Hand-over after the visit, for quotation.

The customer packs boxed play sets for a large toy manufacturer, which reopens the price every January. They need a palm-sized toy: a truck with a cab in front and an excavator behind it, carrying a rock breaker, that runs on tracks and follows a black line by itself. Children from six up draw the line or use the printed sheet. They want 200,000 a year.

What it has to do:
- Follow a black line 4 to 10 mm wide on white paper, indoors, through curves down to 50 mm radius.
- Drive at 50 to 80 mm/s. Slower bores the child; faster leaves the sheet.
- Run on 6 V nominal from cells sold in any supermarket, and draw no more than 0.3 W while driving. One set of cells should give half an hour of driving.
- Have an excavator that a child poses by hand and that stays where it is put. It should turn all round, the boom should swing at least 40 degrees and the breaker at least 100.

Limits:
- The box tray takes a chassis of 80 x 45 mm in plan, not counting what turns on top.
- Ready to run, 50 g at most.
- The electric toy standard, IEC 62115, applies. The cells must sit behind a fastener that needs a tool and can't get lost.

Price: 3.20 euros ex works, cells included. The customer expects to be asked for about 3 % less every year, so nothing in it should depend on one costly bought unit.

Our side is an ordinary toy maker: moulding hall, toolroom, printing, packing and hand assembly lines. Around us are suppliers of stampings, springs, die castings, turned and headed parts, rubber goods, gears, small motors, circuit boards, wire and card.

# The design

**What the line and the tray ask for**

The truck weighs at most 50 g, so 0.49 N, and nothing it carries adds to that. The hard load is turning. A tracked truck scrubs its belts sideways, and with 22.6 mm of belt on the paper and a friction of 0.8 the moment is 0.8 × 0.49 × 22.6 / 4 = 2.2 N mm. Over a track distance of 32.6 mm that is 0.07 N at the driven belt.

For steering I weigh one motor with a steering mechanism against one motor per track. One motor saves a motor but needs an actuator and a clutch. With two, the electronics stop one side and the truck turns about the standing track. The sensors lie 21.3 mm ahead of the middle wheels, so their tightest path has a radius of √(21.3² + 16.3²) = 27 mm, well inside the 50 mm curve. I take two motors.

Two infrared lamps and two phototransistors look down from the front of the hull. The receivers' slits are 1.2 mm wide and 14 mm apart, which leaves 12.8 mm between their inner edges. A 10 mm line passes between them with 1.4 mm to spare on each side. Each lamp and receiver stands in its own black tube up to the board, so light can't pass straight across. A microcontroller could do the steering, but the price aim speaks for a twin comparator. It stops a motor when its receiver sees less than half of what the other sees, so it doesn't matter that both lamps dim once the cells are nearly flat.

**Seventy-six to one in a hull 22 mm wide**

The hull between the tracks is 22.2 mm wide inside. Bought gearmotors would be the single costly unit that the customer warns about, so I buy plain 6 × 10 mm coreless motors and mould the gears. Laid end to end across the hull, two motors with their shafts need 2 × 12.2 = 24.4 mm. They don't fit, so they stand upright, shafts up, and the gears run in a row to the rear on upright pins.

I reckon with 13,000 rpm and 0.03 mN m per motor at the 4.4 V that the cells give under load. The meshes are 9/20, three times 10/25, and 10/22 into a crown gear on the axle, 76:1 in all. That gives 170 rpm. Six sprocket teeth at 3.9 mm pitch move the belt 23.4 mm a turn, so 66 mm/s.

At 50 % efficiency the axle gets 0.03 × 76 × 0.5 = 1.1 mN m, or 0.31 N at the belt's 3.7 mm radius. The need is 0.07 N for scrubbing plus about 0.13 N for the belt's own bends, an estimate: 0.20 N. A worm would save gears, but at about 30 % efficiency it leaves only 0.18 N.

A straight run asks only the 0.13 N. At 4.4 V the motor stalls at 3.1 mN m on the axle, or 3.1 / 3.7 = 0.84 N, so the truck would run 66 × 0.71 / 0.53 = 88 mm/s there, too fast. The board therefore feeds the motors a steady 3.8 V. The stall force is then 0.84 × 3.8 / 4.4 = 0.73 N and the free speed 66 × 0.84 / 0.53 × 3.8 / 4.4 = 90 mm/s. That gives 90 × 0.60 / 0.73 = 74 mm/s on the straight, and 90 × 0.53 / 0.73 = 65 mm/s at a belt that also scrubs. In a curve of 50 mm radius the inner belt stands still half of the time. The outer one averages about 70 mm/s, and the truck's middle 70 × 50 / 66.3 = 53 mm/s.

At stall the axle sees 3.1 × 3.8 / 4.4 = 2.7 mN m, which is 0.74 N on a crown tooth. The last pinion's tooth is 0.44 mm thick at its root and carries over 0.65 mm: 6 × 0.74 × 0.65 / (0.65 × 0.44²) = 23 MPa, comfortable for acetal while the motor drives. A child who pushes the truck loads the same teeth through the belt. That load has still to be worked out, and if it is too high the train needs a slipping clutch, which isn't in the model. All gears are moulded acetal, module 0.3. The stepped ones run on 0.8 mm steel dowel pins with 0.05 mm of play, without ball bearings.

One ABS carrier holds both motors and all eight pins, so every centre distance between the spur gears comes from one moulding. A dowel in the hull locates it between the crown gears. A pressed-on cover keeps the gears down. The motor pinions grip the smooth shafts by three crush ribs.

The axles are two headed steel half shafts, 1.5 mm thick. They drop into open notches in the hull and are closed in by the carrier and a U-shaped retainer. That lets me press crown gear and drive wheel on at the bench.

**Belts**

The belts are pressed natural rubber, 6 mm wide and 0.85 mm thick under the tread. Smooth belts would need high tension to pull from a wheel this small, so 28 inner lugs engage the drive wheel's sprocket and also guide the belt between the twin discs of every wheel. The belt is stretched on by 2.2 %, about 0.2 N per run (0.022 × 2 MPa × 5.1 mm²).

The middle road wheels sit 0.3 mm lower than their neighbours, so most of the weight scrubs on a short length. The truck can rock a little on them, and its lowest point, the switch's knob 1 mm up, still clears the paper by about 0.6 mm. Free wheels are ABS on stubs of the hull, kept by headed, knurled pins.

**Cells under the excavator**

Four AAA cells give 6 V but weigh about 46 g, nearly the whole allowance. Four LR44 button cells weigh 8 g. Two side by side need 23.2 mm, too much for the hull, so they lie in a bay above the gears, under the deck.

The deck cover therefore carries the excavator and lifts off with it. A tongue hooks 1.8 mm under the deck, and one screw holds the front. The screw's 1.2 mm neck turns in a 1.45 mm hole that its 1.7 mm thread can't fall through.

Bronze leaves under the cover press with 1.4 N on a cell of the full 5.4 mm height and with 0.7 N on one of 5 mm. Flat brass strips lie below. All contacts are staked on moulded studs. The cells are in series, so one put in upside down shorts nothing, but the others then charge it and it can leak. The board therefore measures the cells at switch-on, before the motors start, and stays off below about 4 V, which is to be tested with old and new cells mixed. A set with one cell reversed gives only 6 − 2 × 1.5 = 3 V. But the cells fall from 6 to 4.4 V at 0.06 A, so the 0.10 A of a start pulls even a sound set down to 6 − 1.6 × 0.10 / 0.06 = 3.3 V. A voltage detector therefore only switches the regulator on, and the regulator then holds itself on until the child switches off. It feeds motors, lamps and comparator, so a set that fails the test drives nothing. Two resistors set it to 3.9 V, of which the motors' transistors take 0.1 V. A resettable fuse and a series diode protect the board.

The lamps are wired in series and get 10 mA. On the straight each motor takes 0.13 / 0.73 of its stall current of 3.8 / 90 = 42 mA, and about 5 mA for its own friction, so 13 mA. With 2 mA for the rest of the board the truck draws 2 × 13 + 10 + 2 = 38 mA. Lamps at 20 mA would make it 48 mA, hardly less than the 0.3 / 6 = 0.05 A that you allow.

**An arm that stays put**

Driving the arm would cost more motors, and the brief only wants it posed. Turret, boom and breaker are yellow ABS mouldings, and friction holds them.

- The turret's post turns in an O-ring, about 15 mN m by estimate. With the truck tipped on its side the arm asks under 1.
- The turret's two cheeks are sprung 0.1 mm into the boom's hub. At about 50 N/mm that gives 2 × 5 N × 0.3 × 2.1 mm = 6 mN m against about 1 from the arm's weight.
- The boom's fork pinches the breaker's eye by 0.05 mm a side: 2 × 3.5 × 0.3 × 1.9 = 4 mN m against 0.2.

The boom snaps between the cheeks over ramps that spread each by 0.4 mm. A semi-tubular steel rivet holds the breaker and ties the fork together.

**Mouldings, wires and the bench**

At 200,000 a year every shell is an injection moulding with walls of about 1 to 1.2 mm and 0.7 degrees of draft on most faces. Slides form the cab's relief, the hull's stubs and the wheels' grooves. One plastic in two colours keeps buying simple.

Four fine motor leads run forward along the hull floor to the board. The two supply leads loop through the cab, with enough slack to lay the body beside the hull.

The gearbox is built first: motors, pinions, pins, gears from the lowest up, cover. The axles go into the hull, then the gearbox, the retainer and the board. Two screws clamp board and carrier together. Wheels, pins and belts follow, then the body with three screws from below. Cells, deck with turret, and arm come last. The parent opens one screw; anything deeper is for the bench.

**Check**

- Chassis 80 × 45 mm: met, 68.9 mm over the bumpers and 39.0 mm over the wheel pins' heads.
- 50 g: my sum is about 45 g; to be weighed.
- Line and curves: the geometry fits; to be tested on paper. Over plain white the truck runs straight on and doesn't search for the line.
- 50 to 80 mm/s: 74 on the straight and 53 in the tightest curve, by calculation at the steady 3.8 V; to be tested, since the motor's loaded speed is assumed. If the test asks for another voltage, one resistor on the board changes it.
- 6 V from common cells: met, with four LR44. 0.3 W: 0.038 A × 6 V = 0.23 W by calculation; to be tested, as is whether the receivers still see the line with the lamps at 10 mA.
- Half an hour: to be tested. 120 mAh at 38 mA is three hours on paper, but button cells give much less at that drain. If they don't last the half hour, the truck needs cells that give more at this drain, and a bay to suit, within the 50 g. The test must watch the speed too: diode and regulator take about 0.4 V, so once the cells give less than 3.9 + 0.4 = 4.3 V under load, the motors get less than their 3.8 V and the truck slows.
- Arm: met, 50 degrees at the boom against 40 asked and 114 at the breaker against 100. The turret turns all round only with the boom raised, and the breaker folds fully under only when swung clear of the cab.
- Staying posed: to be tested over time, because pinched ABS relaxes.
- Captive fastener: met in the layout; the standard's tests are still to be done.
- Price: not costed, so neither the 3.20 euros nor the yearly 3 % is shown; both have to be worked out from suppliers' prices and our own moulding and assembly times. The moulded gears, plain motors, comparator and hand-posed arm serve it.

One more weak spot is the belt. It is moulded in the track's outline and not as a ring, so its bends travel round and the pull varies in each lap. The estimate above allows for that: at 3.8 V and a belt speed of 50 mm/s the drive pulls with 0.73 × 40 / 90 = 0.32 N, which leaves a third of its force over. But for the truck to do 50 mm/s in the tightest curve, the outer belt must average 66 mm/s. There the drive pulls with only 0.73 × 24 / 90 = 0.19 N, against a need of (0.13 + 0.20) / 2 = 0.17 N on average. A belt a little stiffer than estimated would take the truck below 50 mm/s there. Whether the drive takes the truck through curves, and fast enough, is to be tested.

The model that follows shows the board without its small parts; detector, regulator and lamp current stand in the notes on its circuit. The truck can't be released until the cut-out has passed its test, because it keeps cells from leaking near a child, nor until speed, power and driving time meet your limits.

design.py (build123d, millimetres) builds the pieces and their assembly, and ends with product, the parts list, where each made piece names the folder of its shop programs. Its other words: bodies: what moves as one, the first standing still; joins: how the copies of a body hold; joints: a tree, each at 0 in the pose drawn; holds_by: the pair that keeps a setting, or hand, or load; stops: copies that meet at the end of a range; couples: gears, screws, belts and cables; rolls: how it runs on the floor; cables: drawn only; order: each copy with the way it comes from, and how far; show: about six seconds of the product at work; along: threaded on before the wire is fixed; in_place: wound, tied or threaded where it sits; yearly: how many are made in a year; spec: the ratings, loads, sizes and flows of such a product; turn: leaves its place by turning; drives: what moves each axis; tools: tool points with their payload; tolerances: datums, sizes and fits that matter, by piece. Part 1 of 3:

FILE: design.py
"""Line-following toy excavator with a breaker. The cab points to -x; the left side is -y."""

from functools import cache
from math import acos, asin, atan2, cos, degrees, dist, pi, radians, sin, tan

from build123d import *


# Moulding
WALL = 1.2
THIN = 1.0
RIB = 0.9
DRAFT = 0.7
PRESS = 0.013  # interference in ABS, as a share of the diameter; steel pins are knurled on top of it
LEAD = 0.2  # lead-in of small holes and pegs
FILLET = 0.3
CORNER = 0.5  # inside corners between walls
SHUT_OFF = 3  # the lean of an opening in which the mould's halves close on each other
GATE_D, GATE_STUB = 0.7, 0.5  # the pin gates of wheels and gears, and the most that a gate's stub stands proud
RELIEF = 0.25  # depth of windows and seams
SEAM = 0.35
SIDES = (-1, 1)

# Screws for plastics, 1.7 x 6 and 1.7 x 5
SCREW_D, SCREW_LENGTH, TURRET_SCREW_LENGTH, SCREW_HEAD_D, SCREW_HEAD_H = 1.7, 6, 5, 3.2, 1.4
PILOT_D, PILOT_DEPTH, CLEAR_D, BOSS_D = 1.35, 5.7, 1.9, 3.4
WASHER_D, WASHER_T = 5, 0.4
NECK_D, NECK_L, CAPTIVE_D = 1.2, 1.6, 1.45  # the cover's screw is captive (IEC 62115): its neck turns in a hole smaller than its thread

# Running gear: x, z, radius
IDLER = (-20.4, 9.7, 3.8)
ROAD_PITCH, ROAD_R, ROAD_Z, ROAD_DROP = 11.3, 5, 6.4, 0.3
ROAD_WHEELS = [(-ROAD_PITCH, ROAD_Z, ROAD_R), (0, ROAD_Z - ROAD_DROP, ROAD_R), (ROAD_PITCH, ROAD_Z, ROAD_R)]
DRIVE = (20.8, 8, 3.3)
AXLE_X, AXLE_Z, DRIVE_R = DRIVE
FREE_WHEELS = [IDLER, *ROAD_WHEELS]
TRACK_Y, BELT_W, BELT_T, TREAD_H = 16.3, 6, 0.85, 0.25
TREAD_COUNT, TREAD_ROWS, TREAD_GAP = 56, 3, 0.45
BELT_SHORT = 0.5  # the belt is drawn as moulded, this far into idler and drive wheel: stretched on by 2.2 %, each run pulls with 0.2 N
BELT_BENDS = [(*IDLER[:2], IDLER[2] - BELT_SHORT), *ROAD_WHEELS, (AXLE_X - BELT_SHORT, AXLE_Z, DRIVE_R)]  # moulded in the track's outline and not as a ring
LUG_COUNT, BELT_LUG, BELT_LUG_W = 28, (2.2, 1.1, 0.9), 1.2  # root, tip and height of the lugs that guide and drive the belt
SPROCKET_TEETH, SPROCKET_TIP, SPROCKET_ROOT = 6, 3.2, 2.2  # in the drive wheel's groove; teeth and the stretched belt's lugs both have a pitch of 3.9
SPROCKET_GAP, SPROCKET_FLANK = 1.2, 31  # a gap's width at its floor, and the angle of its flanks
WHEEL_W, GROOVE_W, GROOVE_DEPTH = 5.8, 1.6, 1.1
WHEEL_Y = TRACK_Y - WHEEL_W / 2
HUB_D, HUB_END, DISH_FLOOR = 3.4, 5.5, 4.4
CORING_R = (2.7, 4)  # of the ring-shaped hollow in a road wheel's inner face
ROAD_DISH_R, ROAD_RING_R, IDLER_DISH_R, DRIVE_DISH_R = 3.1, 4.1, 2.8, 2.5
WHEEL_BOLTS = 6
STUB_D, STUB_LENGTH, STUB_ROOT_D, RUN = 3, 2.9, 4.4, 0.2
WHEEL_PIN_D, WHEEL_PIN_LENGTH, PIN_HEAD_D, PIN_HEAD_H = 1.2, 6, 2.2, 0.5
END_PLAY = 0.1

# Tub
TUB_Y, TUB_WALL, TUB_TOP, BELLY = 12.2, 1.1, 16.7, 1.6
TUB_FRONT, TUB_BACK, TUB_LOW_TOP, TUB_STEP_X = -29.5, 26, 11.3, 18.5
BOW_Z, BOW_X, STERN_X, STERN_Z = 8, -19, 23.5, 4
TUB_FLOOR = BELLY + THIN
LEDGE_Y, LEDGE_T, LEDGE_BACK = 15, 1.4, 17.2
FRONT_SCREW = (-31.4, 0)
REAR_SCREWS = [(27.9, s * 6.5) for s in SIDES]
LUG_W, LUG_T = 3.7, 1.1
LOCATOR_XS, LOCATOR_Y = (-25.8, -5.6), 13.3  # the body's pegs in the ledge
LOCATORS = [(x, s * LOCATOR_Y) for x in LOCATOR_XS for s in SIDES]
PEG_D = 1.5
LAMP_X, EYE_X, EYE_Y, EYE_BASE = -25.7, -21.3, 7, 10
INFRARED, EYES = ([(x, s * EYE_Y) for s in SIDES] for x in (LAMP_X, EYE_X))
HOODS = [*INFRARED, (LAMP_X, 0)]  # the middle one is blind
HOOD_D, HOOD_BORE, HOOD_Z, HOOD_TOP = 5.3, 3.4, 4.5, 8.8
SHADE_TOP = 10.3  # each lamp and each receiver stands in a black tube of its own, up to the board
SLIT = (2.4, 1.2)
SWITCH_AT, SWITCH_SLOT, SWITCH_TRAVEL = (-12.8, 6.8), (5.4, 3), 2

# Gear trains
MODULE, PRESSURE_ANGLE, SHIFT, BACKLASH = 0.3, radians(20), 0.3, 0.06
MOTOR_TEETH, FIRST_TEETH, PINION_TEETH, WHEEL_TEETH, CROWN_TEETH = 9, 20, 10, 25, 22
GEAR_T, GEAR_STEP, GEAR_PIN_D, GEAR_BORE = 0.9, 1.2, 0.8, 0.85
PINION_L, PINION_FIT, PINION_BAND = GEAR_STEP + END_PLAY, 0.08, 0.045  # the motor's shaft is smooth and up to 0.03 under size; the pinion's bore keeps within its band either way
PINION_RIBS, LOBE_D, LOBE_OFFSET = 3, 0.6, 0.18  # the motor pinion grips by crush ribs; the lobes between them clear the shaft
ROW_Y, FIRST_ANGLE, MOTOR_ANGLE = 5.4, 22, 47
STAGE = MODULE * (PINION_TEETH + WHEEL_TEETH) / 2
FIRST_STAGE = MODULE * (MOTOR_TEETH + FIRST_TEETH) / 2
GEAR_4, GEAR_3, GEAR_2 = [(AXLE_X - k * STAGE, ROW_Y) for k in range(3)]
GEAR_1 = (GEAR_2[0] - STAGE * cos(radians(FIRST_ANGLE)), ROW_Y - STAGE * sin(radians(FIRST_ANGLE)))
MOTOR_AT = (GEAR_1[0] - FIRST_STAGE * cos(radians(MOTOR_ANGLE)), GEAR_1[1] + FIRST_STAGE * sin(radians(MOTOR_ANGLE)))
LEVEL_LOW, LEVEL_MID, LEVEL_TOP = [12.9 + k * GEAR_STEP for k in range(3)]
LAST_PINION_L, MOTOR_PINION_L = 2, 1.8
GEAR_GATE_R, GATE_WAY = 0.9, 2.8  # the stepped gears are gated on top, beside the bore, and the cover is open so wide over the stubs
CROWN_RIB_R, CROWN_RIB_W = 2.2, 0.9  # a rib on the crown gear's hub is gated at its end, outside the shaft's collar
CROWN_RADII, CROWN_TIP, CROWN_ROOT, CROWN_HUB_D = (3.25, 3.6, 3.9), 1.32, 2.05, 3.4
CROWN_BACKLASH, CROWN_PLAY, COLLAR_PLAY = 0.08, 0.04, 0.15  # the hub meets the carrier, or the shaft's collar the tub, before the teeth bind or part
SHAFT_D, SHAFT_Y, SHAFT_LENGTH, SHAFT_SLOT = 1.5, 4, 14, 1.6
COLLAR_D, COLLAR_T = 2.8, 0.5
DRIVE_BORE_DEPTH = SHAFT_Y + SHAFT_LENGTH - WHEEL_Y
CROWN_HUB_END = TUB_Y - TUB_WALL - (TUB_TOP - AXLE_Z) * tan(radians(DRAFT)) - COLLAR_PLAY - COLLAR_T
MOTOR_D, MOTOR_L, MOTOR_SHAFT_D, MOTOR_SHAFT_L, MOTOR_CAP, MOTOR_LEADS = 6, 10, 0.8, 2.2, 0.8, 3

# Carrier and gear cover
CARRIER_Y, CARRIER_T, CARRIER_FOOT, CARRIER_BACK = 10.9, 1.3, 4.5, 18.3
UPPER_DECK = LEVEL_MID - 2 * END_PLAY
LOWER_DECK = UPPER_DECK - GEAR_STEP
SHELF = LEVEL_LOW - LAST_PINION_L - END_PLAY
UPPER_DECK_END, LOWER_DECK_END, SHELF_END, SHELF_Y = 13.3, 16.7, 22.4, 6.5
SOCKET_D, SOCKET_FOOT, SOCKET_GRIP, PIN_BOSS_D = 8.3, 5.5, 2.5, 2.8
LID_Z, LID_T, LID_FRONT, LID_BACK, LID_NOSE_Y = LEVEL_TOP + GEAR_T + END_PLAY, 1.1, 3.6, 22.6, 4.6
LID_PEGS, LID_PEG_LS = [(1, 0), (12.9, 0)], (3.8, 2.2)  # the long front peg enters first, and places the cover
PEG_FLOORS = [LID_Z - length - 0.3 for length in LID_PEG_LS]
PEG_HOLE, PEG_SLOT = PEG_D - 0.04, 0.4  # the rear peg's hole is a slot, so much longer than wide, and grips it only from the sides
DOWEL_AT, DOWEL_POST_D = (AXLE_X, 0), 2.4  # the tub's peg that locates the carrier between the crown gears
GEAR_PIN_L, PIN_FIT, PIN_SEAT, PIN_PLAY, PAD = 6, 0.012, 1.1, 0.05, (-1.15, 1.6)  # the carrier alone places the pins, which are pressed into it; their tops stand free in the cover
PIN_ROOM = 0.3  # over a pin's top, for the longest that ISO 2338 allows
# Each gear's axis, the deck under it, the face of the cover over it, and the foot of its pin
SPINDLES = [
    (GEAR_1, UPPER_DECK, LID_Z, 10.9),
    (GEAR_2, UPPER_DECK, LID_Z, 10.9),
    (GEAR_3, LOWER_DECK, LID_Z - GEAR_STEP, 10.5),
    (GEAR_4, SHELF, LID_Z - 2 * GEAR_STEP, 9.4),
]
BOARD_SCREWS = [(-4.3, s * 7.2) for s in SIDES]
EAR_T, EAR_W = 1.1, 4

# Board and what hangs under it
BOARD_X, BOARD_Y, BOARD_Z, BOARD_T, BOARD_R = (-28.1, -1.9), 9.8, 10.5, 1, 1
LEAD_PITCH, LEAD_HOLE, WIRE_HOLE, SWITCH_PITCH = 2.54, 0.8, 0.8, 2.5
MOTOR_PADS = {s: sorted((-3.6, s * y) for y in (1.15, 3.4)) for s in SIDES}  # of the red lead, then of the blue one
SUPPLY_PADS = {s: (-6.7, s * 1.15) for s in SIDES}
EYE_D, EYE_L, EYE_LEAD, EYE_LEAD_L = 3.1, 5.2, 0.5, 2.5
SWITCH_CASE, KNOB, KNOB_L, SWITCH_PIN = (8.5, 3.7, 3.5), 1.5, 6, (0.6, 0.4, 2.2)  # slide switch SS12D00 G6

# Body. Cab rows: height, nose, half width, back
CAB_ROWS = [(8.4, -36.3, 17.35, -12.4), (23.1, -36.1, 17.15, -13.3), (37.3, -34.1, 16.7, -14.7)]
SILL, WAIST, ROOF = (row[0] for row in CAB_ROWS)
CAB_BOW, CAB_CORNER, CAB_BACK_CORNER, ROOF_EDGE = 1.5, 2.2, 1.5, 1.5
BUMPER_TOP, BUMPER_PROUD, REAR_BUMPER_PROUD, LIP_W, LIP_PROUD = 12.2, 0.6, 0.5, 1.2, 0.35
FRONT_ARCH = [(-28.4, SILL), (-26.3, 13.9), (-21, 16.2)]
REAR_ARCH = [(20, TUB_TOP), (24, 15.2), (25.8, 11.8), (26.7, 9.3)]
DOOR_WINDOW = [(-30.3, 34.2), (-22, 34.2), (-21.7, 27.3), (-24.4, 27.1), (-26.4, 24.6), (-30.8, 24.4)]
QUARTER_WINDOW = [(-19.6, 34.2), (-16.3, 34.2), (-15.8, 26.1), (-18.3, 26.1), (-19.3, 27.5)]
DOOR = [(-32.2, 12.6), (-32.2, WAIST), (-31.2, 35.3), (-20.8, 35.3), (-20.5, 27), (-19, 24.5), (-19, 17.9)]
QUARTER, WAISTLINE = [DOOR[3], (-15.8, 35.3)], [(-37, WAIST), (-15, WAIST)]
WINDSCREEN, WINDSCREEN_Z = (29, 12.2), 29.9
WIPER_Y, WIPER_D = 8.5, 0.9
GRILLE = [(5, 18.8), (8.5, 20), (8.5, 21.2)]  # width, height
PLATE, PLATE_Z = (10, 4.6), 15.5
LAMPS, LAMP_H, LAMP_Z = [(10.7, 3.4), (14.1, 2.8)], 3, 15.3  # y, width
HATCH, HATCH_H = ((-31, -18.2), (-1.6, 11)), 0.7
ROOF_LINES, ROOF_LINE_X = (2.2, 7, 12.4), (-32, -16.4)
DECK, DECK_Y, DECK_BACK, DECK_BOW, DECK_SILL = 25.7, 15.4, 31.5, 0.7, REAR_ARCH[-1][1]
TANK_Z, TANK_Y, SMALL_TANK, LARGE_TANK, STRAPS = (17, 22.4), 16.8, (-10.9, -8.6), (-7, 2.2), (-5.5, 0.8)

# Deck cover, cell bay and contacts
COVER_X, COVER_Y, COVER_T, COVER_GAP = (-13.3, 27.6), 14.1, 1.1, 0.1
COVER_Z = DECK - COVER_T
COVER_SCREW, WELL_D, WELL_DEPTH = (-8.4, 0), 4.6, 1.5  # the well lies clear of the boom rest's crossbar
WELL_FOOT = DECK - WELL_DEPTH - THIN
TONGUE_Y, TONGUE_X = 4.2, (24.8, 29.5)  # from under the turntable to 1.8 under the deck; its end is gated, and has room for the stub
TURRET_X = 13
RING_R, RING_T, RING_H, BEARING_D = 11.6, 1.4, 3.2, 6.2  # the turntable under the turret
CELL_D, CELL_H, CELL_CAP_D, CELL_CAP_H = 11.6, 5.4, 9, 0.3  # LR44
CELL_SEAT, CELL_Y, PARTITION_H = 12, 7.5, 2.8
CELL_PITCH = CELL_SEAT + THIN  # a partition keeps the cans apart
CELL_XS = [TURRET_X + s * CELL_PITCH / 2 for s in SIDES]
# The cells in series, from the minus terminal to the plus one: x, y and the sign of the pole that lies down
CELLS = [(CELL_XS[0], -CELL_Y, -1), (CELL_XS[1], -CELL_Y, 1), (CELL_XS[1], CELL_Y, -1), (CELL_XS[0], CELL_Y, 1)]
BAY_X, BAY_Y, BAY_FLOOR, BAY_UNDER = (CELL_XS[0] - CELL_SEAT / 2, CELL_XS[1] + CELL_SEAT / 2), CELL_Y + CELL_SEAT / 2, 18.3, 17.4
DIVIDER_Y = CELL_Y - CELL_SEAT / 2
SIGN, SIGN_Y, SIGN_H = (3, 0.6), 11.2, 0.15  # the polarity marks in the seats
STRIP_T, STRIP_R, STRIP_Y, STRIP_CORNER = 0.2, 0.4, 9.4, 0.5
CELL_Z = BAY_FLOOR + STRIP_T
LEAF_W, LEAF_ROOT, LEAF_L, LEAF_PRELOAD = 3.4, 1.7, 7.5, 6.3  # bent 6.3 degrees further than they sit: 1.4 N on a cell of 5.4, 0.7 N on one of 5
LEAF_ANGLE = degrees(asin((COVER_Z - STRIP_T - CELL_Z - CELL_H) / LEAF_L))
LEAF_PLATE, LEAF_STUDS = (2.6, 8.2), 5.6
BRIDGE_W, BRIDGE_STUDS = 8.6, 5.8
TERMINAL_X, TERMINAL_Y, TERMINAL_STUD, TERMINAL_EAR = (2.5, 12.2), 4.4, (10.9, 1.9), 1.3
TAB_W, TAB_END, TAB_HOLE = 2, -3.6, 0.9  # the solder tab lies ahead of the bay, clear of the gears
STAKE_D, STAKE_HOLE, STAKE_HEAD_D, STAKE_HEAD_H = 1.2, 1.3, 2, 0.7

# Boom rest, from the deck
REST_X, REST_Y, REST_T, REST_W, REST_H = -11.9, 8.7, 2.2, 4.4, 24.5
REST_BAR, REST_FOOT, REST_DRAFT = (15.4, 19), (3.4, 1.3), 0.55

# Turret, from its axis on the deck. Rows: height, front, back, left, right
TURRET_TURN, TURRET_BASE, TURRET_TOP, TURRET_WALL, TURRET_EDGE = 4.5, 0.3, 10.3, 1.1, 0.4
HOOD_ROWS = [(-3, -15, 3.2, -15.8, 12), (6.9, -14.8, 3, -15.6, 11.8), (TURRET_TOP, -11.3, 2.9, -12.7, 11.7)]
TAIL_ROWS = [(-3, -2.5, 14.1, -14.8, 14.8), (7.5, -2.3, 13.9, -14.6, 14.6), (TURRET_TOP, 0.3, 10.2, -14.4, 14.4)]
CABIN_ROWS = [(-3, -14.7, -0.4, 4.8, 15.6), (10.5, -14.5, -0.6, 5, 15.4), (21.9, -11.2, -0.8, 5.2, 15.2)]
HOUSES = [(HOOD_ROWS, 3.8, 2), (TAIL_ROWS, 1, 9), (CABIN_ROWS, 0, 0)]  # rows, and how the back corners are bevelled along x and y
TROUGH_Y, TROUGH_BACK, TROUGH_FLOOR, TROUGH_OPEN, NOTCH = 3.8, -2.5, 5.5, -10, (-6.2, 7.4, 1.8)
HOOD_HATCH, TAIL_PANEL, PANEL_H = ((-7.8, -2), (-9.6, -5.2)), ((1.2, 7.8), (10.6, 13.8)), 0.35
CABIN_SCREEN = (7, 11, 20.2)  # width, from, to
CABIN_APRON, APRON_TOP = ((-15.4, -13.7), (5.3, 15)), 10
CABIN_WINDOWS = [[(-12.6, 13.6), (-10.6, 20.2), (-6.4, 20.2), (-6.4, 13.6)], [(-5.2, 15), (-5.2, 20.2), (-2.2, 20.2), (-2.2, 15)]]
PIVOT_X, PIVOT_Z, CHEEK_Y, CHEEK_W, CHEEK_R = 6.6, 15.7, (5.1, 6.9), 6, 2.6
SLOT_X, SLOT_Y = (2, 12.4), 3
STOP_FOOT, STOP_T = 3.7, 1.5  # the slot's ends, which stop the boom's lug, reach down to here
ANVIL_X, ANVIL_TOP = 11.4, 8.3  # the thick foot of the slot's back end, on which the lowered boom's lug bears
PIVOT_D, PIVOT_L, PIVOT_BORE_L = 3, 0.9, 1.1
PIVOT_BARB, PIVOT_RAMP = 0.3, 25  # a ramped groove in each end of the hub leads the peg in, over so high a barb
CHEEK_PINCH = 0.1  # the cheeks are springs of about 50 N/mm, drawn as moulded: this far into the boom's hub
CHEEK_FACE = CHEEK_Y[0] + (PIVOT_Z - TURRET_TOP) * tan(radians(DRAFT))
HUB_Y = CHEEK_FACE + CHEEK_PINCH
POST_D, BEARING_DROP = 3.6, 2.2
POST_END = -BEARING_DROP - RUN  # the screw seats on the post, clear of the bearing
LEG_D, LEG_ANGLES = 2, (-82, -32, 32, 82, 180)  # legs that ride on the turntable
O_RING, GLAND_D, GLAND_DEPTH, GLAND_BOSS_D = (3.5, 1), 5.3, 1.4, 7.6  # the turret's brake, squeezed by a fifth

# Boom, from its pivot: corners with their radii
BOOM = [(-5.7, -4.5, 2.2), (-16, 20.9, 0.8), (-44.4, 31.2, 0), (-43.4, 35.9, 0), (-10.2, 26.3, 4), (8.4, -1.2, 1.6)]
BOOM_W, BOOM_RIM, BOOM_WEB, BOOM_EDGE, PANEL_END = 4.6, 1.2, 2.2, 0.5, -38.5
TIP, TIP_D, FORK_W, FORK_GAP, FORK_DEPTH = (-44.4, 33.8), 5.9, 8, 2.7, 4.2
FORK_PINCH = 0.05  # the fork's sides are springs of about 70 N/mm, drawn this far into the breaker's eye; the rivet closes a fork that is moulded wide
FORK_WEB = (3.1, 1.3, -0.2, -2.2)  # a web joins the eyes at the fork's root: how near to the pin, and its top, crest and foot
BOOM_HUB_D = 5.4
LUG_REACH, LUG_R, LUG_ROOT, LUG_LEAN = 8.8, 1, (2.8, -2), -4.1  # the stop lug under the foot
TOOL_PIN_D, TOOL_SINK = 1.5, (3, 1.1)
TOOL_PIN_GRIP = FORK_W - 2 * TOOL_SINK[1]
RIVET_BORE, RIVET_HOLLOW, RIVET_RIM_H = 1, 0.5, 0.3  # the pin's hollow end is rolled over, and ties the fork's sides together

# Breaker, from its pin
ARM = [(-28.2, -14.9, 0), (-2.6, -1.2, 0), (1.5, 0.9, 0), (6, 3.8, 0.8), (6.9, 5.6, 0.7), (-1.8, 5.3, 8), (-6.2, 3, 3), (-10, 3.2, 2), (-14.4, 0.8, 0.6), (-14, -2.9, 0.6), (-23.6, -8.9, 0.8), (-24.3, -4.9, 0.7), (-26.2, -5.7, 0.7), (-26.6, -8.4, 0.6), (-27.9, -8.6, 0)]
ARM_T, ARM_EDGE, ARM_EYE_D = 2.6, 0.4, 5.4
ARM_GROOVE, ARM_CROSS = [(-8.8, -2.6), (-3.9, 0)], (-11.3, -1)
RAM_EYES, RAM_EYE_D, RAM_SADDLE, SADDLE_SIZE = [(-25.2, -6.1), (-10, 2)], 2, (-14, -1.9), 1.8
RAM = [(-24.8, -6), (-10.4, 2.5)]
RAM_PROFILE = [(0, 0.8), (3, 0.8), (5.5, 1.5), (9.5, 1.6), (11.5, 1), (15, 1), (15.3, 1.45), (16.6, 1.45)]  # along, radius
HAMMER_TOP, HAMMER_LEAN = (-28.2, -7.7), 4.7
HAMMER_WAY = Vector(-sin(radians(HAMMER_LEAN)), 0, -cos(radians(HAMMER_LEAN)))
HAMMER_R, HAMMER_L, CHISEL_R, CHISEL_TIP_R, CHISEL_END = 1.7, 15.8, 1, 0.65, 22.6
HAMMER_RINGS, RING_FIRST, RING_PITCH = 4, 8.4, 1.1

# Ranges
BOOM_UP, BOOM_DOWN, BREAKER_UP, BREAKER_DOWN = 20, 30, 17, 97


def about(middle, size):
    return (middle - size / 2, middle + size / 2)


def both(half):
    return (-half, half)


def mirrored(span, s):
    return tuple(sorted(s * v for v in span))


def sided(point, s):
    return (point[0], s * point[1])


def lean(height, draft=DRAFT):
    return abs(height) * tan(radians(draft))


def polar(radius, angle):
    return (radius * cos(angle), radius * sin(angle))


def rectangle(x, y, z, r=0):
    with BuildSketch(Plane.XY.offset(z)) as sketch:
        with Locations((sum(x) / 2, sum(y) / 2)):
            Rectangle(x[1] - x[0], y[1] - y[0])
        if r:
            fillet(sketch.vertices(), r)
    return sketch.sketch


def outline(corners, plane, r=0):
    """A polygon; a corner's third number, or r, rounds it."""
    with BuildSketch(plane) as sketch:
        with BuildLine():
            Polyline([c[:2] for c in corners], close=True)
        make_face()
        for c in corners:
            if radius := (c[2] if len(c) > 2 else r):
                fillet(sketch.vertices().sort_by_distance((*c[:2], 0))[0], radius)
    return sketch.sketch


def block(x, y, z, draft=0, r=0, mode=Mode.ADD):
    """A pad or pocket from its root z[0] to its tip z[1], toward which it narrows by the draft."""
    less = lean(z[1] - z[0], draft)
    tip = rectangle((x[0] + less, x[1] - less), (y[0] + less, y[1] - less), z[1], r and max(r - less, r / 2))
    return loft([rectangle(x, y, z[0], r), tip], ruled=True, mode=mode)


def turned(profile, plane, mode=Mode.ADD):
    """Revolves (radius, height) corners about the plane's normal."""
    section = Plane(plane.origin, x_dir=plane.x_dir, z_dir=-plane.y_dir)
    return revolve(outline(profile, section), Axis(plane.origin, plane.z_dir), mode=mode)


def upright(at):
    return Plane((*at, 0), x_dir=(1, 0, 0), z_dir=(0, 0, 1))


def outward(x, z, s):
    """A plane on the middle of the truck whose normal points to side s."""
    return Plane((x, 0, z), x_dir=(1, 0, 0), z_dir=(0, s, 0))


def post(plane, d, z, draft=0, tip=0, mode=Mode.ADD):
    """A round boss from its root z[0] to its end z[1], with a chamfer at the end."""
    r, way = d / 2 - lean(z[1] - z[0], draft), 1 if z[1] > z[0] else -1
    end = [(r, z[1] - way * tip), (r - tip, z[1])] if tip else [(r, z[1])]
    return turned([(0, z[0]), (d / 2, z[0]), *end, (0, z[1])], plane, mode)


def bore(plane, d, z, lead=LEAD, draft=0):
    """A hole from its mouth z[0], where it has a lead-in, to z[1]."""
    way = 1 if z[1] > z[0] else -1
    mouth = [(d / 2 + lead, z[0]), (d / 2, z[0] + way * lead)] if lead else [(d / 2, z[0])]
    return turned([(0, z[0]), *mouth, (d / 2 - lean(z[1] - z[0], draft), z[1]), (0, z[1])], plane, Mode.SUBTRACT)


def level(edges, z):
    """Those of the edges that lie at that height."""
    return edges.filter_by(lambda e: all(abs((e @ u).Z - z) < 0.01 for u in (0, 0.5, 1)))


def tight(d):
    return round(d * (1 - PRESS), 2)


def pilot(at, mouth, way):
    """The hole in which a screw cuts its own thread."""
    return bore(upright(at), PILOT_D, (mouth, mouth + way * PILOT_DEPTH), draft=DRAFT)


def stake(at, z, way, staked):
    """A stud through a contact, its end melted to a head."""
    under = z + way * STRIP_T
    if staked:
        post(upright(at), STAKE_D, (z, under))
        post(upright(at), STAKE_HEAD_D, (under, under + way * STAKE_HEAD_H))
    else:
        post(upright(at), STAKE_D, (z, under + way * STAKE_HEAD_H * (STAKE_HEAD_D / STAKE_D) ** 2))


# ---------------------------------------------------------------- body
def cab_plan(z, nose, half, back, grow):
    nose, half, back = nose - grow, half + grow, back + grow
    with BuildSketch(Plane.XY.offset(z)) as plan:
        with BuildLine():
            ThreePointArc((nose + CAB_BOW, half), (nose, 0), (nose + CAB_BOW, -half))
            Polyline((nose + CAB_BOW, -half), (back, -half), (back, half), (nose + CAB_BOW, half))
        make_face()
        fillet(plan.vertices().group_by(Axis.X)[0], CAB_CORNER + grow)
        fillet(plan.vertices().group_by(Axis.X)[-1], CAB_BACK_CORNER + grow)
    return plan.sketch


@cache
def cab_skin(grow=0):
    """The cab's outside, grown or shrunk; a shrunk one reaches below the sill."""
    low, waist, roof = CAB_ROWS
    with BuildPart() as cab:
        loft([cab_plan(SILL - (grow < 0), *low[1:], grow), cab_plan(*waist, grow), cab_plan(ROOF + grow, *roof[1:], grow)], ruled=True)
        fillet(cab.faces().sort_by(Axis.Z)[-1].edges(), ROOF_EDGE + grow)
    return cab.part


def on_cab(sketch, reach, height):
    """What the sketch, drawn out by reach both ways, raises on the cab or (height below zero) sinks into it."""
    with BuildPart() as relief:
        extrude(sketch, amount=reach, both=True)
        add(cab_skin(height), mode=Mode.INTERSECT if height > 0 else Mode.SUBTRACT)
    return relief.part


def front_arch(grow, back):
    """The opening over the idler, out to x = back."""
    foot, knee, crown = FRONT_ARCH
    foot, knee, crown = (foot[0] - grow, foot[1]), (knee[0] - 0.7 * grow, knee[1] + 0.7 * grow), (crown[0], crown[1] + grow)
    with BuildSketch(Plane.XZ) as arch:
        with BuildLine():
            ThreePointArc(foot, knee, crown)
            Polyline(crown, (back, crown[1]), (back, 0), (foot[0], 0), foot)
        make_face()
    return arch.sketch


def cab_side():
    """Windows and door seams, and the waistline, which also runs round the front."""
    with BuildSketch(Plane.XZ) as side:
        for window in (DOOR_WINDOW, QUARTER_WINDOW):
            add(outline(window, Plane.XY, 0.5))
        for a, b in (pair for line in (DOOR, QUARTER, WAISTLINE) for pair in zip(line, line[1:])):
            with Locations(((a[0] + b[0]) / 2, (a[1] + b[1]) / 2)):
                Rectangle(dist(a, b) + SEAM / 2, SEAM, rotation=degrees(atan2(b[1] - a[1], b[0] - a[0])))
    return side.sketch


def deck_block(less, top):
    """The deck from inside the cab to its bowed back, or the room less inside it."""
    front = CAB_ROWS[0][3] - 4 - less
    with BuildPart() as deck:
        for z in (DECK_SILL, top):
            half, back = (size - less - lean(z - DECK_SILL) for size in (DECK_Y, DECK_BACK))
            with BuildSketch(Plane.XY.offset(z)) as plan:
                with BuildLine():
                    ThreePointArc((back - DECK_BOW, -half), (back, 0), (back - DECK_BOW, half))
                    Polyline((back - DECK_BOW, half), (front, half), (front, -half), (back - DECK_BOW, -half))
                make_face()
                fillet(plan.vertices().group_by(Axis.X)[-1], max(1.5 - less, CORNER + 0.1))
        loft(ruled=True)
    return deck.part


def deck_room():
    """The room under the deck, round the cell bay."""
    with BuildPart() as room:
        add(deck_block(WALL, WELL_FOOT - THIN))
        block((BAY_X[0] - WALL, BAY_X[1] + WALL), both(DECK_Y), (WELL_FOOT, BAY_UNDER), DRAFT, mode=Mode.SUBTRACT)
        fillet(level(room.edges(), WELL_FOOT - THIN) + level(room.edges(), BAY_UNDER).filter_by(lambda e: abs(e.center().Y) > BAY_Y), CORNER)
    return room.part


def cell_bay():
    """The room of the four cells, less the partition between the front and the rear ones."""
    with BuildPart() as bay:
        block(BAY_X, both(BAY_Y), (BAY_FLOOR, COVER_Z), -DRAFT)
        fillet(bay.edges().filter_by(lambda e: e.center().Z < COVER_Z - 1), CORNER)
        block(about(TURRET_X, THIN), both(BAY_Y + 0.3), (BAY_FLOOR, BAY_FLOOR + PARTITION_H), mode=Mode.SUBTRACT)
        fillet(level(bay.edges(), BAY_FLOOR).filter_by(lambda e: abs(e.center().X - TURRET_X) < THIN), FILLET)
    return bay.part


def tank(x, y, edge):
    with BuildPart() as drum:
        block(x, (-y, WALL / 2 - DECK_Y), TANK_Z)
        fillet(drum.edges().filter_by(lambda e: e.center().Y < WALL / 4 - DECK_Y), edge)
    return drum.part


def tab_slot(s):
    """The way down through the deck and the bay's front wall for a terminal's tab."""
    with BuildPart() as slot:
        block((TAB_END - 0.3, BAY_X[0] + CORNER + 0.1), about(s * CELL_Y, TAB_W + 0.3), (BAY_FLOOR, COVER_Z), -SHUT_OFF)
    return slot.part


@cache
def make_body(staked=True):
    nose, cab_back, wide = CAB_ROWS[0][1], CAB_ROWS[0][3], CAB_ROWS[0][2] + 2
    face = Plane.YZ.offset(nose - 1)
    with BuildPart() as body:
        # Cab, bumpers, wheel arch lip and deck
        add(cab_skin())
        steps = [(SILL, BUMPER_PROUD - 0.3), (SILL + 0.5, BUMPER_PROUD), (BUMPER_TOP - 0.5, BUMPER_PROUD), (BUMPER_TOP + 0.2, -0.3)]
        loft([cab_plan(z, *CAB_ROWS[0][1:3], cab_back - 3, grow) for z, grow in steps], ruled=True)
        add(on_cab(front_arch(LIP_W, cab_back - 1.2), wide, LIP_PROUD))
        add(deck_block(0, DECK))
        fillet(body.edges().filter_by_position(Axis.Z, DECK - 0.01, DECK + 0.01).filter_by(lambda e: e.center().X > 0), 0.3)
        with Locations((REAR_BUMPER_PROUD + RELIEF, 0)):
            add(deck_block(RELIEF, BUMPER_TOP))

        # Windows, seams and the face
        add(on_cab(cab_side(), wide, -RELIEF), mode=Mode.SUBTRACT)
        with BuildSketch(face, mode=Mode.PRIVATE) as sunk:
            with Locations((0, WINDSCREEN_Z)):
                RectangleRounded(*WINDSCREEN, 0.6)
            for width, z in GRILLE:
                with Locations((0, z)):
                    SlotOverall(width, 0.5)
        add(on_cab(sunk.sketch, 6, -RELIEF), mode=Mode.SUBTRACT)
        with BuildSketch(face, mode=Mode.PRIVATE) as raised:
            with Locations((0, PLATE_Z)):
                RectangleRounded(*PLATE, 0.5)
            for s in SIDES:
                for y, width in LAMPS:
                    with Locations((s * y, LAMP_Z)):
                        RectangleRounded(width, LAMP_H, 0.3)
                with Locations((s * WIPER_Y, WAIST + SEAM)):
                    Circle(WIPER_D / 2)
        add(on_cab(raised.sketch, 6, LIP_PROUD))

        # Roof and tanks
        for y in (s * y for y in ROOF_LINES for s in SIDES):
            block(ROOF_LINE_X, about(y, 0.7), (ROOF, ROOF - 0.2), 40, mode=Mode.SUBTRACT)
        block(*HATCH, (ROOF - RELIEF, ROOF + HATCH_H), 40, r=1.6)
        add(tank(SMALL_TANK, TANK_Y - 0.2, 0.9))
        add(tank(LARGE_TANK, TANK_Y, 0.8))
        for x in STRAPS:
            block(about(x, SEAM), (-wide, RELIEF - TANK_Y), TANK_Z, mode=Mode.SUBTRACT)

        # Hollow, and the openings over the tracks
        add(cab_skin(-WALL), mode=Mode.SUBTRACT)
        add(deck_room(), mode=Mode.SUBTRACT)
        extrude(front_arch(0, 0), amount=wide, both=True, mode=Mode.SUBTRACT)
        with BuildSketch(Plane.XZ):
            with BuildLine():
                ThreePointArc(*REAR_ARCH[:3])
                Polyline(*REAR_ARCH[2:], (REAR_ARCH[3][0], 0), (cab_back - 5, 0), (cab_back - 5, TUB_TOP), REAR_ARCH[0])
            make_face()
        extrude(amount=DECK_Y + 0.2, both=True, mode=Mode.SUBTRACT)

        # Cell bay, the seat of the cover and the pocket of its tongue
        block((COVER_X[0] - COVER_GAP, COVER_X[1] + COVER_GAP), both(COVER_Y + COVER_GAP), (COVER_Z, DECK), r=0.6, mode=Mode.SUBTRACT)
        add(cell_bay(), mode=Mode.SUBTRACT)
        block((COVER_X[0], BAY_X[0] - WALL), both(BAY_Y), (WELL_FOOT, COVER_Z), r=0.5, mode=Mode.SUBTRACT)
        block((BAY_X[1] + WALL, TONGUE_X[1] + GATE_STUB), both(TONGUE_Y + 0.3), (WELL_FOOT - THIN - CORNER - 0.1, COVER_Z), mode=Mode.SUBTRACT)
        block((BAY_X[1] - 0.5, BAY_X[1] + WALL), both(TONGUE_Y + 0.3), (WELL_FOOT, COVER_Z), mode=Mode.SUBTRACT)

        # Dividers, polarity marks, and the contacts' slots and studs
        for x in CELL_XS:
            block(about(x, THIN), both(DIVIDER_Y), (BAY_FLOOR, BAY_FLOOR + PARTITION_H))
        with BuildSketch(Plane.XY.offset(BAY_FLOOR)):
            for x, y, pole in CELLS:
                with Locations((x, y / CELL_Y * SIGN_Y)):
                    Rectangle(*SIGN)
                    if pole > 0:
                        Rectangle(*SIGN, rotation=90)
        extrude(amount=SIGN_H)
        for s in SIDES:
            add(tab_slot(s), mode=Mode.SUBTRACT)
            stake(sided(TERMINAL_STUD, s), BAY_FLOOR, 1, staked)
            stake((CELL_XS[1] + s * BRIDGE_STUDS / 2, 0), BAY_FLOOR, 1, staked)

        # Screw bosses and locating pegs
        post(upright(COVER_SCREW), BOSS_D + 0.2, (WELL_FOOT - THIN, WELL_FOOT - PILOT_DEPTH - THIN), DRAFT)
        fillet(level(body.edges(Select.LAST), WELL_FOOT - THIN), CORNER)
        pilot(COVER_SCREW, WELL_FOOT, -1)
        post(upright(FRONT_SCREW), BOSS_D, (TUB_TOP, ROOF - THIN), -DRAFT)
        rib = [(FRONT_SCREW[0], TUB_TOP + 2), (nose + 0.8, TUB_TOP + 2), (nose + 0.9, WAIST), (CAB_ROWS[2][1] + 0.9, ROOF - WALL - 0.1), (FRONT_SCREW[0], ROOF - THIN)]
        with BuildPart(mode=Mode.PRIVATE) as web:
            block((nose, FRONT_SCREW[0] + 0.5), both(RIB / 2), (TUB_TOP, ROOF), -DRAFT)
            extrude(outline(rib, Plane.XZ), amount=1, both=True, mode=Mode.INTERSECT)
        add(web.part)
        pilot(FRONT_SCREW, TUB_TOP, 1)
        for x, y in REAR_SCREWS:
            foot = TUB_LOW_TOP + LUG_T
            post(upright((x, y)), BOSS_D, (foot, WELL_FOOT), -DRAFT)
            block((x, DECK_BACK - THIN), about(y, 2.6), (foot, WELL_FOOT), -DRAFT)
            pilot((x, y), foot, 1)
        for s in SIDES:
            with BuildPart(mode=Mode.PRIVATE) as pillar:
                post(upright((LOCATOR_XS[0], s * LOCATOR_Y)), PEG_D + 0.1, (TUB_TOP, ROOF), -REST_DRAFT)
                block(about(LOCATOR_XS[0], RIB), mirrored((LOCATOR_Y, wide), s), (TUB_TOP, ROOF), -REST_DRAFT)
                add(cab_skin(-WALL / 2), mode=Mode.INTERSECT)
            add(pillar.part)
            fillet(body.edges(Select.NEW).filter_by(lambda e: e.center().Z > TUB_TOP + 1), FILLET)
            block(about(LOCATOR_XS[1], 1.8), mirrored((LOCATOR_Y - 0.9, DECK_Y - THIN + 0.2), s), (TUB_TOP, WELL_FOOT - THIN), -DRAFT)
        for at in LOCATORS:
            post(upright(at), PEG_D, (TUB_TOP, TUB_TOP - LEDGE_T), tip=0.3)
    return body.part


def rest_window():
    """The opening between the boom rest's posts, under its crossbar."""
    low = REST_Y - REST_W / 2
    high = low + lean(REST_BAR[0], REST_DRAFT)
    return outline([(low, 0, 0), (high, REST_BAR[0], 0.6), (-high, REST_BAR[0], 0.6), (-low, 0, 0)], Plane.YZ.shift_origin((0, 0, DECK)).offset(REST_X))


def boom_rest():
    inner, outer = about(REST_Y, REST_W)
    less = lambda z: lean(z, REST_DRAFT)
    half = [(outer, 0, 0), (outer - less(REST_H), REST_H, 0.8), (inner + less(REST_H), REST_H, 0.8), (inner + less(REST_BAR[1]), REST_BAR[1], 0.6)]
    with BuildPart() as rest:
        extrude(outline([*half, *((-y, z, r) for y, z, r in half[::-1])], Plane.YZ.shift_origin((0, 0, DECK)).offset(REST_X)), amount=REST_T, both=True)
        block(about(REST_X, REST_T), both(outer + 1), (DECK, DECK + REST_H), REST_DRAFT, mode=Mode.INTERSECT)
        fillet(rest.edges().filter_by(lambda e: e.center().Z > DECK + 1 and abs(e.center().X - REST_X) > REST_T / 4), 0.4)
        extrude(rest_window(), amount=REST_T, both=True, mode=Mode.SUBTRACT)
    return rest.part


@cache
def make_deck_cover(staked=True):
    axis = upright((TURRET_X, 0))
    with BuildPart() as cover:
        # Plate, screw well, and the boom rest on its feet
        block(COVER_X, both(COVER_Y), (COVER_Z, DECK), r=0.5)
        post(upright(COVER_SCREW), WELL_D + 2.2, (COVER_Z, WELL_FOOT))
        bore(upright(COVER_SCREW), WELL_D, (DECK, DECK - WELL_DEPTH))
        bore(upright(COVER_SCREW), CAPTIVE_D, (DECK - WELL_DEPTH, WELL_FOOT), 0)
        add(boom_rest())
        toe, instep = REST_X + REST_FOOT[0], DECK + REST_FOOT[1]
        for s in SIDES:
            middle = Plane.XZ.offset(-s * REST_Y)
            extrude(outline([(REST_X, DECK, 0), (toe, DECK, 0), (toe, instep, 0.6), (REST_X, instep, 0)], middle), amount=REST_W / 2 - 0.6, both=True)
            front, low = COVER_X[0] + 0.2, WELL_FOOT + 0.1
            extrude(outline([(front, COVER_Z), (front, low), (toe + 2, low), (BAY_X[0] - WALL - 0.5, COVER_Z)], middle), amount=REST_W / 2, both=True)  # rib

        # Tongue, ribbed turntable and studs
        tongue = [(TONGUE_X[0], COVER_Z), (COVER_X[1], COVER_Z), (COVER_X[1], COVER_Z - 0.05), (TONGUE_X[1] - 0.3, COVER_Z - 0.05), (TONGUE_X[1], COVER_Z - 0.35), (TONGUE_X[1], COVER_Z - WALL), (TONGUE_X[0], COVER_Z - WALL)]
        extrude(outline(tongue, Plane.XZ), amount=TONGUE_Y, both=True)
        inside, outside = about(RING_R, RING_T)
        turned([(inside, DECK), (outside, DECK), (outside - 0.05, DECK + RING_H), (inside + 0.05, DECK + RING_H)], axis)
        for s in SIDES:
            block(about(TURRET_X, 2 * inside), about(s * (BEARING_D / 2 - 0.7), WALL), (DECK, DECK + RING_H - 0.3), DRAFT)
        block(about(TURRET_X, WALL), both(RING_R), (DECK, DECK + RING_H - 0.3), DRAFT)
        post(axis, GLAND_BOSS_D, (DECK, DECK + RING_H), DRAFT)
        fillet(level(cover.edges(), DECK).filter_by(lambda e: (e @ 0.5 - Vector(TURRET_X, 0, DECK)).length < outside + 0.1), CORNER)
        post(axis, BEARING_D, (DECK, DECK - BEARING_DROP), DRAFT)
        bore(axis, GLAND_D, (DECK + RING_H, DECK + RING_H - GLAND_DEPTH), draft=DRAFT)
        bore(axis, POST_D + RUN + 0.1, (DECK + RING_H - GLAND_DEPTH, DECK - BEARING_DROP), 0, DRAFT)
        for y in (y for s in SIDES for y in about(s * CELL_Y, LEAF_STUDS)):
            stake((TURRET_X, y), COVER_Z, -1, staked)
    return cover.part


# ---------------------------------------------------------------- turret, boom and breaker
def housing(rows, dx, dy, less=0, r=0):
    """One of the turret's three houses, or the room that lies less inside it, its corners rounded by r."""
    back = lambda x, y0, y1: [(x - dx, y0), (x, y0 + dy), (x, y1 - dy), (x - dx, y1)] if dx else [(x, y0), (x, y1)]
    with BuildPart() as house:
        loft([outline([(x0, y0), *back(x1, y0, y1), (x0, y1)], Plane.XY.offset(z)) for z, x0, x1, y0, y1 in rows], ruled=True)
        if less:
            offset(amount=-less - r, kind=Kind.INTERSECTION)
            if r:
                if rows is HOOD_ROWS:
                    add(trough(less + r), mode=Mode.SUBTRACT)
                offset(amount=r, kind=Kind.ARC)
        else:
            fillet(house.edges().filter_by(lambda e: e.center().Z > rows[0][0] + 1), TURRET_EDGE)
    return house.part


@cache
def turret_room(less, r=0):
    with BuildPart() as room:
        for house in HOUSES:
            add(housing(*house, less, r))
        knee, front, _, _, right = TAIL_ROWS[1]
        block(about(front + 1, 4), (right - 5, right - less - 0.1), (TAIL_ROWS[0][0] + less, knee + 1.5 - less), DRAFT)  # way from cabin to tail
        add(trough(less), mode=Mode.SUBTRACT)
    return room.part


def cheek(s):
    with BuildPart() as ear:
        with BuildSketch(Plane.XZ):
            with BuildLine():
                left, right = (PIVOT_X - CHEEK_R, PIVOT_Z + 0.2), (PIVOT_X + CHEEK_R, PIVOT_Z + 0.2)
                ThreePointArc(left, (PIVOT_X, PIVOT_Z + CHEEK_R + 0.1), right)
                Polyline(right, (PIVOT_X + CHEEK_W / 2, TURRET_TOP - 0.5), (PIVOT_X - CHEEK_W / 2, TURRET_TOP - 0.5), left)
            make_face()
        extrude(amount=CHEEK_Y[1] + 1, both=True)
        block(about(PIVOT_X, CHEEK_W + 2), mirrored(CHEEK_Y, s), (TURRET_TOP - 0.5, PIVOT_Z + CHEEK_R + 1), DRAFT, mode=Mode.INTERSECT)
    return ear.part


def under_pegs():
    """The way by which the mould's core reaches the underside of the pivot pegs."""
    with BuildPart() as way:
        for z in (STOP_FOOT, PIVOT_Z):
            drop = PIVOT_Z - z
            add(rectangle(about(PIVOT_X, PIVOT_D + 0.02 + 2 * lean(drop, SHUT_OFF)), both(CHEEK_FACE + 0.04 + lean(drop)), z))
        loft(ruled=True)
    return way.part


def trough(grow=0):
    with BuildPart() as way:
        block((HOOD_ROWS[0][1] - 1, TROUGH_BACK + grow), both(TROUGH_Y + grow), (TROUGH_FLOOR - grow, TURRET_TOP + 1), -DRAFT)
    return way.part


def trough_notch():
    x, top, width = NOTCH
    low = TROUGH_FLOOR - TURRET_WALL - 0.1
    with BuildPart() as notch:
        arch = [(x - width / 2, low, 0), (x + width / 2, low, 0), (x + width / 2 - 0.1, top, 0.7), (x - width / 2 + 0.1, top, 0.7)]
        extrude(outline(arch, Plane.XZ), amount=TROUGH_Y + TURRET_WALL + 0.1, both=True)
    return notch.part


def stop_pocket():
    """The back half of the slot under the boom's foot; its end stops the boom's lug."""
    with BuildPart() as pocket:
        block((PIVOT_X, SLOT_X[1]), both(SLOT_Y), (STOP_FOOT + WALL, TURRET_TOP + 1), -DRAFT)
        block((ANVIL_X, SLOT_X[1] + 1), both(SLOT_Y + 1), (STOP_FOOT + WALL, ANVIL_TOP), DRAFT, mode=Mode.SUBTRACT)
    return pocket.part


@cache
def make_turret():
    with BuildPart() as turret:
        for house in HOUSES:
            add(housing(*house))
        with BuildPart(mode=Mode.PRIVATE) as apron:
            block(*CABIN_APRON, (0, APRON_TOP), DRAFT)
            fillet(apron.edges().filter_by(lambda e: e.center().Z > 1), TURRET_EDGE)
        add(apron.part)
        split(bisect_by=Plane.XY.offset(TURRET_BASE))
        block(*HOOD_HATCH, (TURRET_TOP, TURRET_TOP + PANEL_H), 30)
        for s in SIDES:
            block(TAIL_PANEL[0], mirrored(TAIL_PANEL[1], s), (TURRET_TOP, TURRET_TOP + PANEL_H), 30)

        # Windows of the operator's cabin
        width, low, high = CABIN_SCREEN
        _, front, _, left, right = CABIN_ROWS[1]
        with BuildPart(mode=Mode.PRIVATE) as glass:
            block((front - 1, front + 5), about((left + right) / 2, width), (low, high))
            for window in CABIN_WINDOWS:
                extrude(outline(window, Plane.XZ.offset(-right), 0.4), amount=1, both=True)
            add(housing(*HOUSES[2], 0.2), mode=Mode.SUBTRACT)
        add(glass.part, mode=Mode.SUBTRACT)

        # Hollow, trough and the slot under the boom's foot
        add(turret_room(TURRET_WALL, CORNER), mode=Mode.SUBTRACT)
        add(trough(), mode=Mode.SUBTRACT)
        block((TROUGH_OPEN, TROUGH_BACK), both(TROUGH_Y), (TROUGH_FLOOR - 2, TROUGH_FLOOR), mode=Mode.SUBTRACT)
        add(trough_notch(), mode=Mode.SUBTRACT)
        block((SLOT_X[0], PIVOT_X), both(SLOT_Y), (STOP_FOOT, TURRET_TOP + 1), mode=Mode.SUBTRACT)

        # Stops, ribs, legs, the fin that keeps the O-ring in, and the post
        with BuildPart(mode=Mode.PRIVATE) as frame:
            for x in ((SLOT_X[0] - STOP_T, SLOT_X[0]), (SLOT_X[1], SLOT_X[1] + STOP_T)):
                block(x, both(CHEEK_Y[1] - 0.2), (TURRET_TOP, STOP_FOOT), DRAFT)
            for s in SIDES:
                block((SLOT_X[0] - 1, SLOT_X[1] + 1), mirrored((CHEEK_Y[1] - 1.4, CHEEK_Y[1]), s), (TURRET_TOP, STOP_FOOT + 0.2), DRAFT)
            block((PIVOT_X, SLOT_X[1] + 1), both(SLOT_Y + WALL), (TURRET_TOP, STOP_FOOT), DRAFT)
            for angle in LEG_ANGLES:
                post(upright(polar(RING_R, radians(angle))), LEG_D, (RING_H, TURRET_TOP), -DRAFT)
            block((-THIN / 2, SLOT_X[0] - THIN), both(GLAND_D / 2 + 0.3), (TURRET_TOP, RING_H + RUN), DRAFT)
            add(turret_room(TURRET_WALL / 2), mode=Mode.INTERSECT)
        add(frame.part)
        add(stop_pocket(), mode=Mode.SUBTRACT)
        root = TURRET_TOP - TURRET_WALL + 0.2
        post(upright((0, 0)), POST_D + 2 * lean(root - POST_END), (root, POST_END), DRAFT, tip=LEAD)
        pilot((0, 0), POST_END, 1)

        # Cheeks
        for s in SIDES:
            add(cheek(s))
        roots = turret.edges().filter_by_position(Axis.Z, TURRET_TOP - 0.01, TURRET_TOP + 0.01)
        fillet(roots.filter_by(lambda e: abs(e.center().X - PIVOT_X) < CHEEK_W / 2 + 0.01 and CHEEK_Y[0] - 0.1 < abs(e.center().Y) < CHEEK_Y[1] and e.length < CHEEK_W), RELIEF)
        add(under_pegs(), mode=Mode.SUBTRACT)
        for s in SIDES:
            post(outward(PIVOT_X, PIVOT_Z, s), PIVOT_D, (CHEEK_FACE + 0.5, CHEEK_FACE - PIVOT_L), tip=0.1)
    return turret.part

@cache
def make_boom():
    eye, crest, ramp = FORK_W / 2, HUB_Y - PIVOT_L + PIVOT_BARB, (BOOM_HUB_D - PIVOT_D) / 2
    with BuildPart() as boom:
        # Bent beam with a sunk panel on each side
        extrude(outline(BOOM, Plane.XZ), amount=BOOM_W / 2, both=True)
        fillet(boom.edges().filter_by(lambda e: abs(e.center().Y) > 1 and e.center().X > TIP[0] + 2), BOOM_EDGE)
        with BuildSketch(Plane.XZ, mode=Mode.PRIVATE) as panel:
            add(outline([c[:2] for c in BOOM], Plane.XY))
            offset(amount=-BOOM_RIM, kind=Kind.INTERSECTION)
            split(bisect_by=Plane.YZ.offset(PANEL_END))
            fillet(panel.vertices(), 0.7)
        for s in SIDES:
            extrude(Pos(0, s * BOOM_WEB / 2) * panel.sketch, amount=BOOM_W, dir=(0, s, 0), mode=Mode.SUBTRACT)

        # Stop lug, hub and fork
        with BuildSketch(Plane.XZ):
            tip = polar(LUG_REACH, radians(LUG_LEAN - 90))
            with Locations(tip):
                Circle(LUG_R)
            half, top = LUG_ROOT
            Polygon((-half, top), (tip[0] - LUG_R + 0.05, tip[1]), (tip[0] + LUG_R - 0.05, tip[1]), (half, top), align=None)
        extrude(amount=BOOM_W / 2 - BOOM_EDGE - 0.1, both=True)
        for s in SIDES:
            post(outward(0, 0, s), BOOM_HUB_D, (0, HUB_Y), DRAFT, tip=0.3)
            bore(outward(0, 0, s), PIVOT_D + END_PLAY, (HUB_Y, HUB_Y - PIVOT_BORE_L), 0)
            bore(outward(0, 0, s), PIVOT_D - 0.2, (HUB_Y - PIVOT_BORE_L, WALL / 2), 0, DRAFT)
            groove = [(HUB_Y, 0), (crest, 0), (crest, -PIVOT_D / 2), (crest - lean(ramp, PIVOT_RAMP), -PIVOT_D / 2 - ramp), (HUB_Y, -PIVOT_D / 2 - ramp)]
            extrude(outline([(s * y, z) for y, z in groove], Plane.YZ), amount=(PIVOT_D + END_PLAY) / 2, both=True, mode=Mode.SUBTRACT)
            turned([(0, 0), (TIP_D / 2, 0), (TIP_D / 2 - 0.06, eye, BOOM_EDGE), (0, eye)], outward(*TIP, s))
        for s in SIDES:
            bore(outward(*TIP, s), TOOL_SINK[0], (eye, eye - TOOL_SINK[1]), 0)
            bore(outward(*TIP, s), tight(TOOL_PIN_D) if s < 0 else TOOL_PIN_D + END_PLAY, (eye - TOOL_SINK[1], 0), 0.1)
        add(fork_gap(), mode=Mode.SUBTRACT)
    return boom.part


def fork_gap(reach=6):
    with BuildPart() as gap:
        root, mouth = TIP[0] + FORK_DEPTH, TIP[0] - reach
        near, far = (FORK_GAP / 2 + (TIP[0] - x) * tan(radians(0.55)) for x in (root, mouth))
        extrude(outline([(root, -near), (root, near), (mouth, far), (mouth, -far)], Plane.XY.offset(TIP[1])), amount=6, both=True)
        nearest, top, crest, foot = FORK_WEB
        web = [(root, TIP[1] + top), (TIP[0] + nearest, TIP[1] + crest), (root, TIP[1] + foot)]
        extrude(outline(web, Plane.XZ), amount=FORK_W / 2, both=True, mode=Mode.SUBTRACT)
    return gap.part


@cache
def make_breaker():
    with BuildPart() as breaker:
        extrude(outline(ARM, Plane.XZ), amount=ARM_T / 2, both=True)
        fillet(breaker.edges().filter_by(lambda e: abs(e.center().Y) > ARM_T / 4), ARM_EDGE)
        for s in SIDES:
            post(outward(0, 0, s), ARM_EYE_D, (0, FORK_GAP / 2 + FORK_PINCH))
        # Imitation ram
        way = Vector(RAM[1][0] - RAM[0][0], 0, RAM[1][1] - RAM[0][1])
        turned([(0, 0), *((r, along) for along, r in RAM_PROFILE), (0, RAM_PROFILE[-1][0])], Plane((RAM[0][0], 0, RAM[0][1]), x_dir=(0, 1, 0), z_dir=way))
        with BuildSketch(Plane.XZ):
            with Locations(*RAM_EYES):
                Circle(RAM_EYE_D / 2)
            with Locations(RAM_SADDLE):
                RectangleRounded(SADDLE_SIZE, SADDLE_SIZE, FILLET, rotation=degrees(atan2(way.Z, way.X)))
        extrude(amount=ARM_T / 2 + RELIEF, both=True)
        # Hammer and chisel
        axis = Plane((HAMMER_TOP[0], 0, HAMMER_TOP[1]), x_dir=(0, 1, 0), z_dir=HAMMER_WAY)
        rings = [point for k in range(HAMMER_RINGS) for at in [RING_FIRST + k * RING_PITCH] for point in ((HAMMER_R, at - 0.25), (HAMMER_R - RELIEF, at), (HAMMER_R, at + 0.25))]
        turned([(0, 0), (HAMMER_R, 0, 0.5), *rings, (HAMMER_R - 0.2, HAMMER_L, 0.3), (CHISEL_R, HAMMER_L + 0.3), (CHISEL_TIP_R, CHISEL_END, 0.5), (0, CHISEL_END)], axis)
        for s in SIDES:
            with BuildSketch(Plane.XZ.offset(s * ARM_T / 2)):
                with Locations(tuple((a + b) / 2 for a, b in zip(*ARM_GROOVE))):
                    SlotOverall(dist(*ARM_GROOVE), 0.8, rotation=degrees(atan2(way.Z, way.X)))
                with Locations(ARM_CROSS):
                    for angle in (30, 120):
                        SlotOverall(2.4, 0.5, rotation=angle)
            extrude(amount=RELIEF, both=True, mode=Mode.SUBTRACT)
        bore(outward(0, 0, -1), TOOL_PIN_D + RUN, (FORK_GAP / 2 + FORK_PINCH, -ARM_T))
    return breaker.part


def headed_pin(d, end):
    """A pin under a flat head; end is the outline of its other end, from the shank to the axis."""
    with BuildPart() as pin:
        turned([(0, PIN_HEAD_H), (PIN_HEAD_D / 2, PIN_HEAD_H, 0.25), (PIN_HEAD_D / 2, 0), (d / 2, 0), *end], Plane.XY)
    return pin.part


def rivet_end(rolled):
    shank, hollow, rim = TOOL_PIN_D / 2, RIVET_BORE / 2, PIN_HEAD_D / 2
    floor = [(hollow, RIVET_HOLLOW - TOOL_PIN_GRIP), (0, RIVET_HOLLOW - TOOL_PIN_GRIP)]
    if rolled:
        end = -TOOL_PIN_GRIP - RIVET_RIM_H
        return [(shank, -TOOL_PIN_GRIP), (rim, -TOOL_PIN_GRIP), (rim, end, 0.15), (hollow, end, 0.15), *floor]
    end = -TOOL_PIN_GRIP - RIVET_RIM_H * (rim**2 - hollow**2) / (shank**2 - hollow**2)
    return [(shank, end + 0.1), (shank - 0.1, end), (hollow, end), *floor]


def pointed_end(d, length):
    return [(d / 2, LEAD - length), (d / 2 - LEAD, -length), (0, -length)]


def make_tool_pin(rolled=True):
    return headed_pin(TOOL_PIN_D, rivet_end(rolled))


def make_wheel_pin():
    return headed_pin(WHEEL_PIN_D, pointed_end(WHEEL_PIN_D, WHEEL_PIN_LENGTH))
